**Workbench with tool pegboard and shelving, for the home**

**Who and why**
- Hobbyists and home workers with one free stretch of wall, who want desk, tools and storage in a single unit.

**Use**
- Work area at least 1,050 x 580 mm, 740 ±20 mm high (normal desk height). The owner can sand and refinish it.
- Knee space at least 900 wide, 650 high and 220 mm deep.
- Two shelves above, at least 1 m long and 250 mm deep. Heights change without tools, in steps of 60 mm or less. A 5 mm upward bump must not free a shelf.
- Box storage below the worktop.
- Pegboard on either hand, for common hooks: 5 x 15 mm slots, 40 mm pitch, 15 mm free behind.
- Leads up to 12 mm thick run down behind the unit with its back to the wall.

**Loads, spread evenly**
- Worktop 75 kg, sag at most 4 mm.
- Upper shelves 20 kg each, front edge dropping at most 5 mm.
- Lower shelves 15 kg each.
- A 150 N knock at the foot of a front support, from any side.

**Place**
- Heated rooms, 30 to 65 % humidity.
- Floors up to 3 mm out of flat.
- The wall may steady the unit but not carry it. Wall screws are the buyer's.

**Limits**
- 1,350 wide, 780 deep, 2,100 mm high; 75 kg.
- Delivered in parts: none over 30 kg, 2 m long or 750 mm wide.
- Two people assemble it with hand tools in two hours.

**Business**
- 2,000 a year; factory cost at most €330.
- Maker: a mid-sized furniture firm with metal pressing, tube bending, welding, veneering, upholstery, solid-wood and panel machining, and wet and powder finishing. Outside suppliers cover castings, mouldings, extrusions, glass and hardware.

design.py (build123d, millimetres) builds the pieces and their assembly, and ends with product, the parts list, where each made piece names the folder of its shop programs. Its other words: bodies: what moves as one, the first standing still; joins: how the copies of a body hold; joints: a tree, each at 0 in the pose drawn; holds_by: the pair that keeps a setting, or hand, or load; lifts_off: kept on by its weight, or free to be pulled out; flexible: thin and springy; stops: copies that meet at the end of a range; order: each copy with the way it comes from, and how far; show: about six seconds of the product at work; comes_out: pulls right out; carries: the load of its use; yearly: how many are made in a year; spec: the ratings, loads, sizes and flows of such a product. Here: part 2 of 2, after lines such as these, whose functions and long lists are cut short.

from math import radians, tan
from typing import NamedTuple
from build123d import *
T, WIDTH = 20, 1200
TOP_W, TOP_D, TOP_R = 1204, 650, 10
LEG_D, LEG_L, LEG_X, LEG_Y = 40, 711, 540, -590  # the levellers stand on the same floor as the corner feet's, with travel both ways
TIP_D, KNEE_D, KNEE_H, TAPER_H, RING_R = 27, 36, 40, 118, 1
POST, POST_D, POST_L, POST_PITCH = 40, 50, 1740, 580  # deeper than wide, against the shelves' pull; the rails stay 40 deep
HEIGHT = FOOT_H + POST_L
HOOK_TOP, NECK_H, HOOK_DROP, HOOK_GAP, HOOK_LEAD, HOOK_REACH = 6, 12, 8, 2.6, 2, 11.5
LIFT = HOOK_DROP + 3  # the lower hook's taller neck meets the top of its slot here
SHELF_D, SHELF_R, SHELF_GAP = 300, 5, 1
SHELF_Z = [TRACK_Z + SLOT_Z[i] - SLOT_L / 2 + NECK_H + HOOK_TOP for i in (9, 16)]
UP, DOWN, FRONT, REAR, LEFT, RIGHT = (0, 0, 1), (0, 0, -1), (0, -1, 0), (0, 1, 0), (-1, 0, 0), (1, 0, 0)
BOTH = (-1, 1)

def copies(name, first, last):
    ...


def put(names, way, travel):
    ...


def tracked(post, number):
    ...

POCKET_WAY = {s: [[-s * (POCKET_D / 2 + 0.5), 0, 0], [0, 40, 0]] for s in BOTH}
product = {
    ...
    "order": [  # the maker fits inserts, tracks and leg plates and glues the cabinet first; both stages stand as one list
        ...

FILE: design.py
        put(copies("Plate screw", 1, 8), DOWN, 40), put(copies("Leg leveller", 1, 2), DOWN, 30),

        {"group": "frame", "steps": [
            *tracked("Middle post-1", 2),
            *[step for s, inner, outer, rails, post in ((-1, (5, 6), (1, 2), 1, "Left post-1"), (1, (3, 4), (7, 8), 2, "Right post-1")) for step in (
                *[put(copies(name, *inner), (s, 0, 0), 30) for name in ("Post insert", "Rail stud", "Rail dowel")],
                put([f"Lower rail-{rails}", f"Top rail-{rails}"], (s, 0, 0), 80),
                {"group": post, "steps": [*tracked(post, 2 + s), *[put(copies(name, *outer), (-s, 0, 0), 30) for name in ("Post insert", "Rail stud", "Rail dowel")]]},
                put(f"@{post}", (s, 0, 0), 80))],
            *[{"put": copies(name, *which), "path": POCKET_WAY[s]} for name in ("Half-moon washer", "Rail nut") for s, which in zip(BOTH, ((1, 4), (5, 8)))],
            put(copies("Pocket cap", 1, 8), REAR, 20)]},
        put("@frame", REAR, 50), put(copies("Connector screw", 1, 7), REAR, 80),
        put(copies("Wall strap", 1, 2), REAR, 20), put(copies("Strap screw", 1, 2), REAR, 20),  # then back to the wall: the rest comes from the front
        put(copies("Batten", 1, 2), FRONT, 40),
        put(copies("Batten screw", 1, 3), RIGHT, 40), put(copies("Batten screw", 4, 6), LEFT, 40),
        put("Pegboard-1", FRONT, 30), put(copies("Pegboard screw", 1, 6), FRONT, 20),
        {"put": copies("Left bracket", 1, 3) + copies("Right bracket", 1, 3), "path": [[0, 0, HOOK_DROP + 2], [0, -30, 0]]},
        put(copies("Shelf", 1, 2), FRONT, 320), put(copies("Shelf screw", 1, 12), DOWN, 20),
    ],
    "show": [
        {"move": {"unhook upper shelf": LIFT}, "seconds": 1}, {"move": {"unhook upper shelf": 0}, "seconds": 1},
        {"move": {"unhook lower shelf": LIFT}, "seconds": 1}, {"move": {"unhook lower shelf": 0}, "seconds": 1},
        {"move": {"level centre": -1080}, "seconds": 1}, {"move": {"level centre": 0}, "seconds": 1},
    ],
    "carries": [{"on": ["Worktop-1"], "newtons": 750}, *[{"on": [name], "newtons": 200} for name in copies("Shelf", 1, 2)],
                *[{"on": [name], "newtons": 150} for name in copies("Cabinet shelf", 1, 2)]],
    "spec": {"size": [TOP_W, TOP_D + POST_D + 5, HEIGHT], "grams": 68000,  # the strap screws stand 5 behind the posts
             "loads": [{"on": "Shelf-2", "newtons": 200, "way": DOWN, "at": [-POST_PITCH, -SHELF_D + 10, SHELF_Z[1] + T]},  # a hand on the corner
                       {"on": "Leg-1", "newtons": 150, "way": REAR, "at": [-LEG_X, LEG_Y, KNEE_H]}]},  # a knock
}
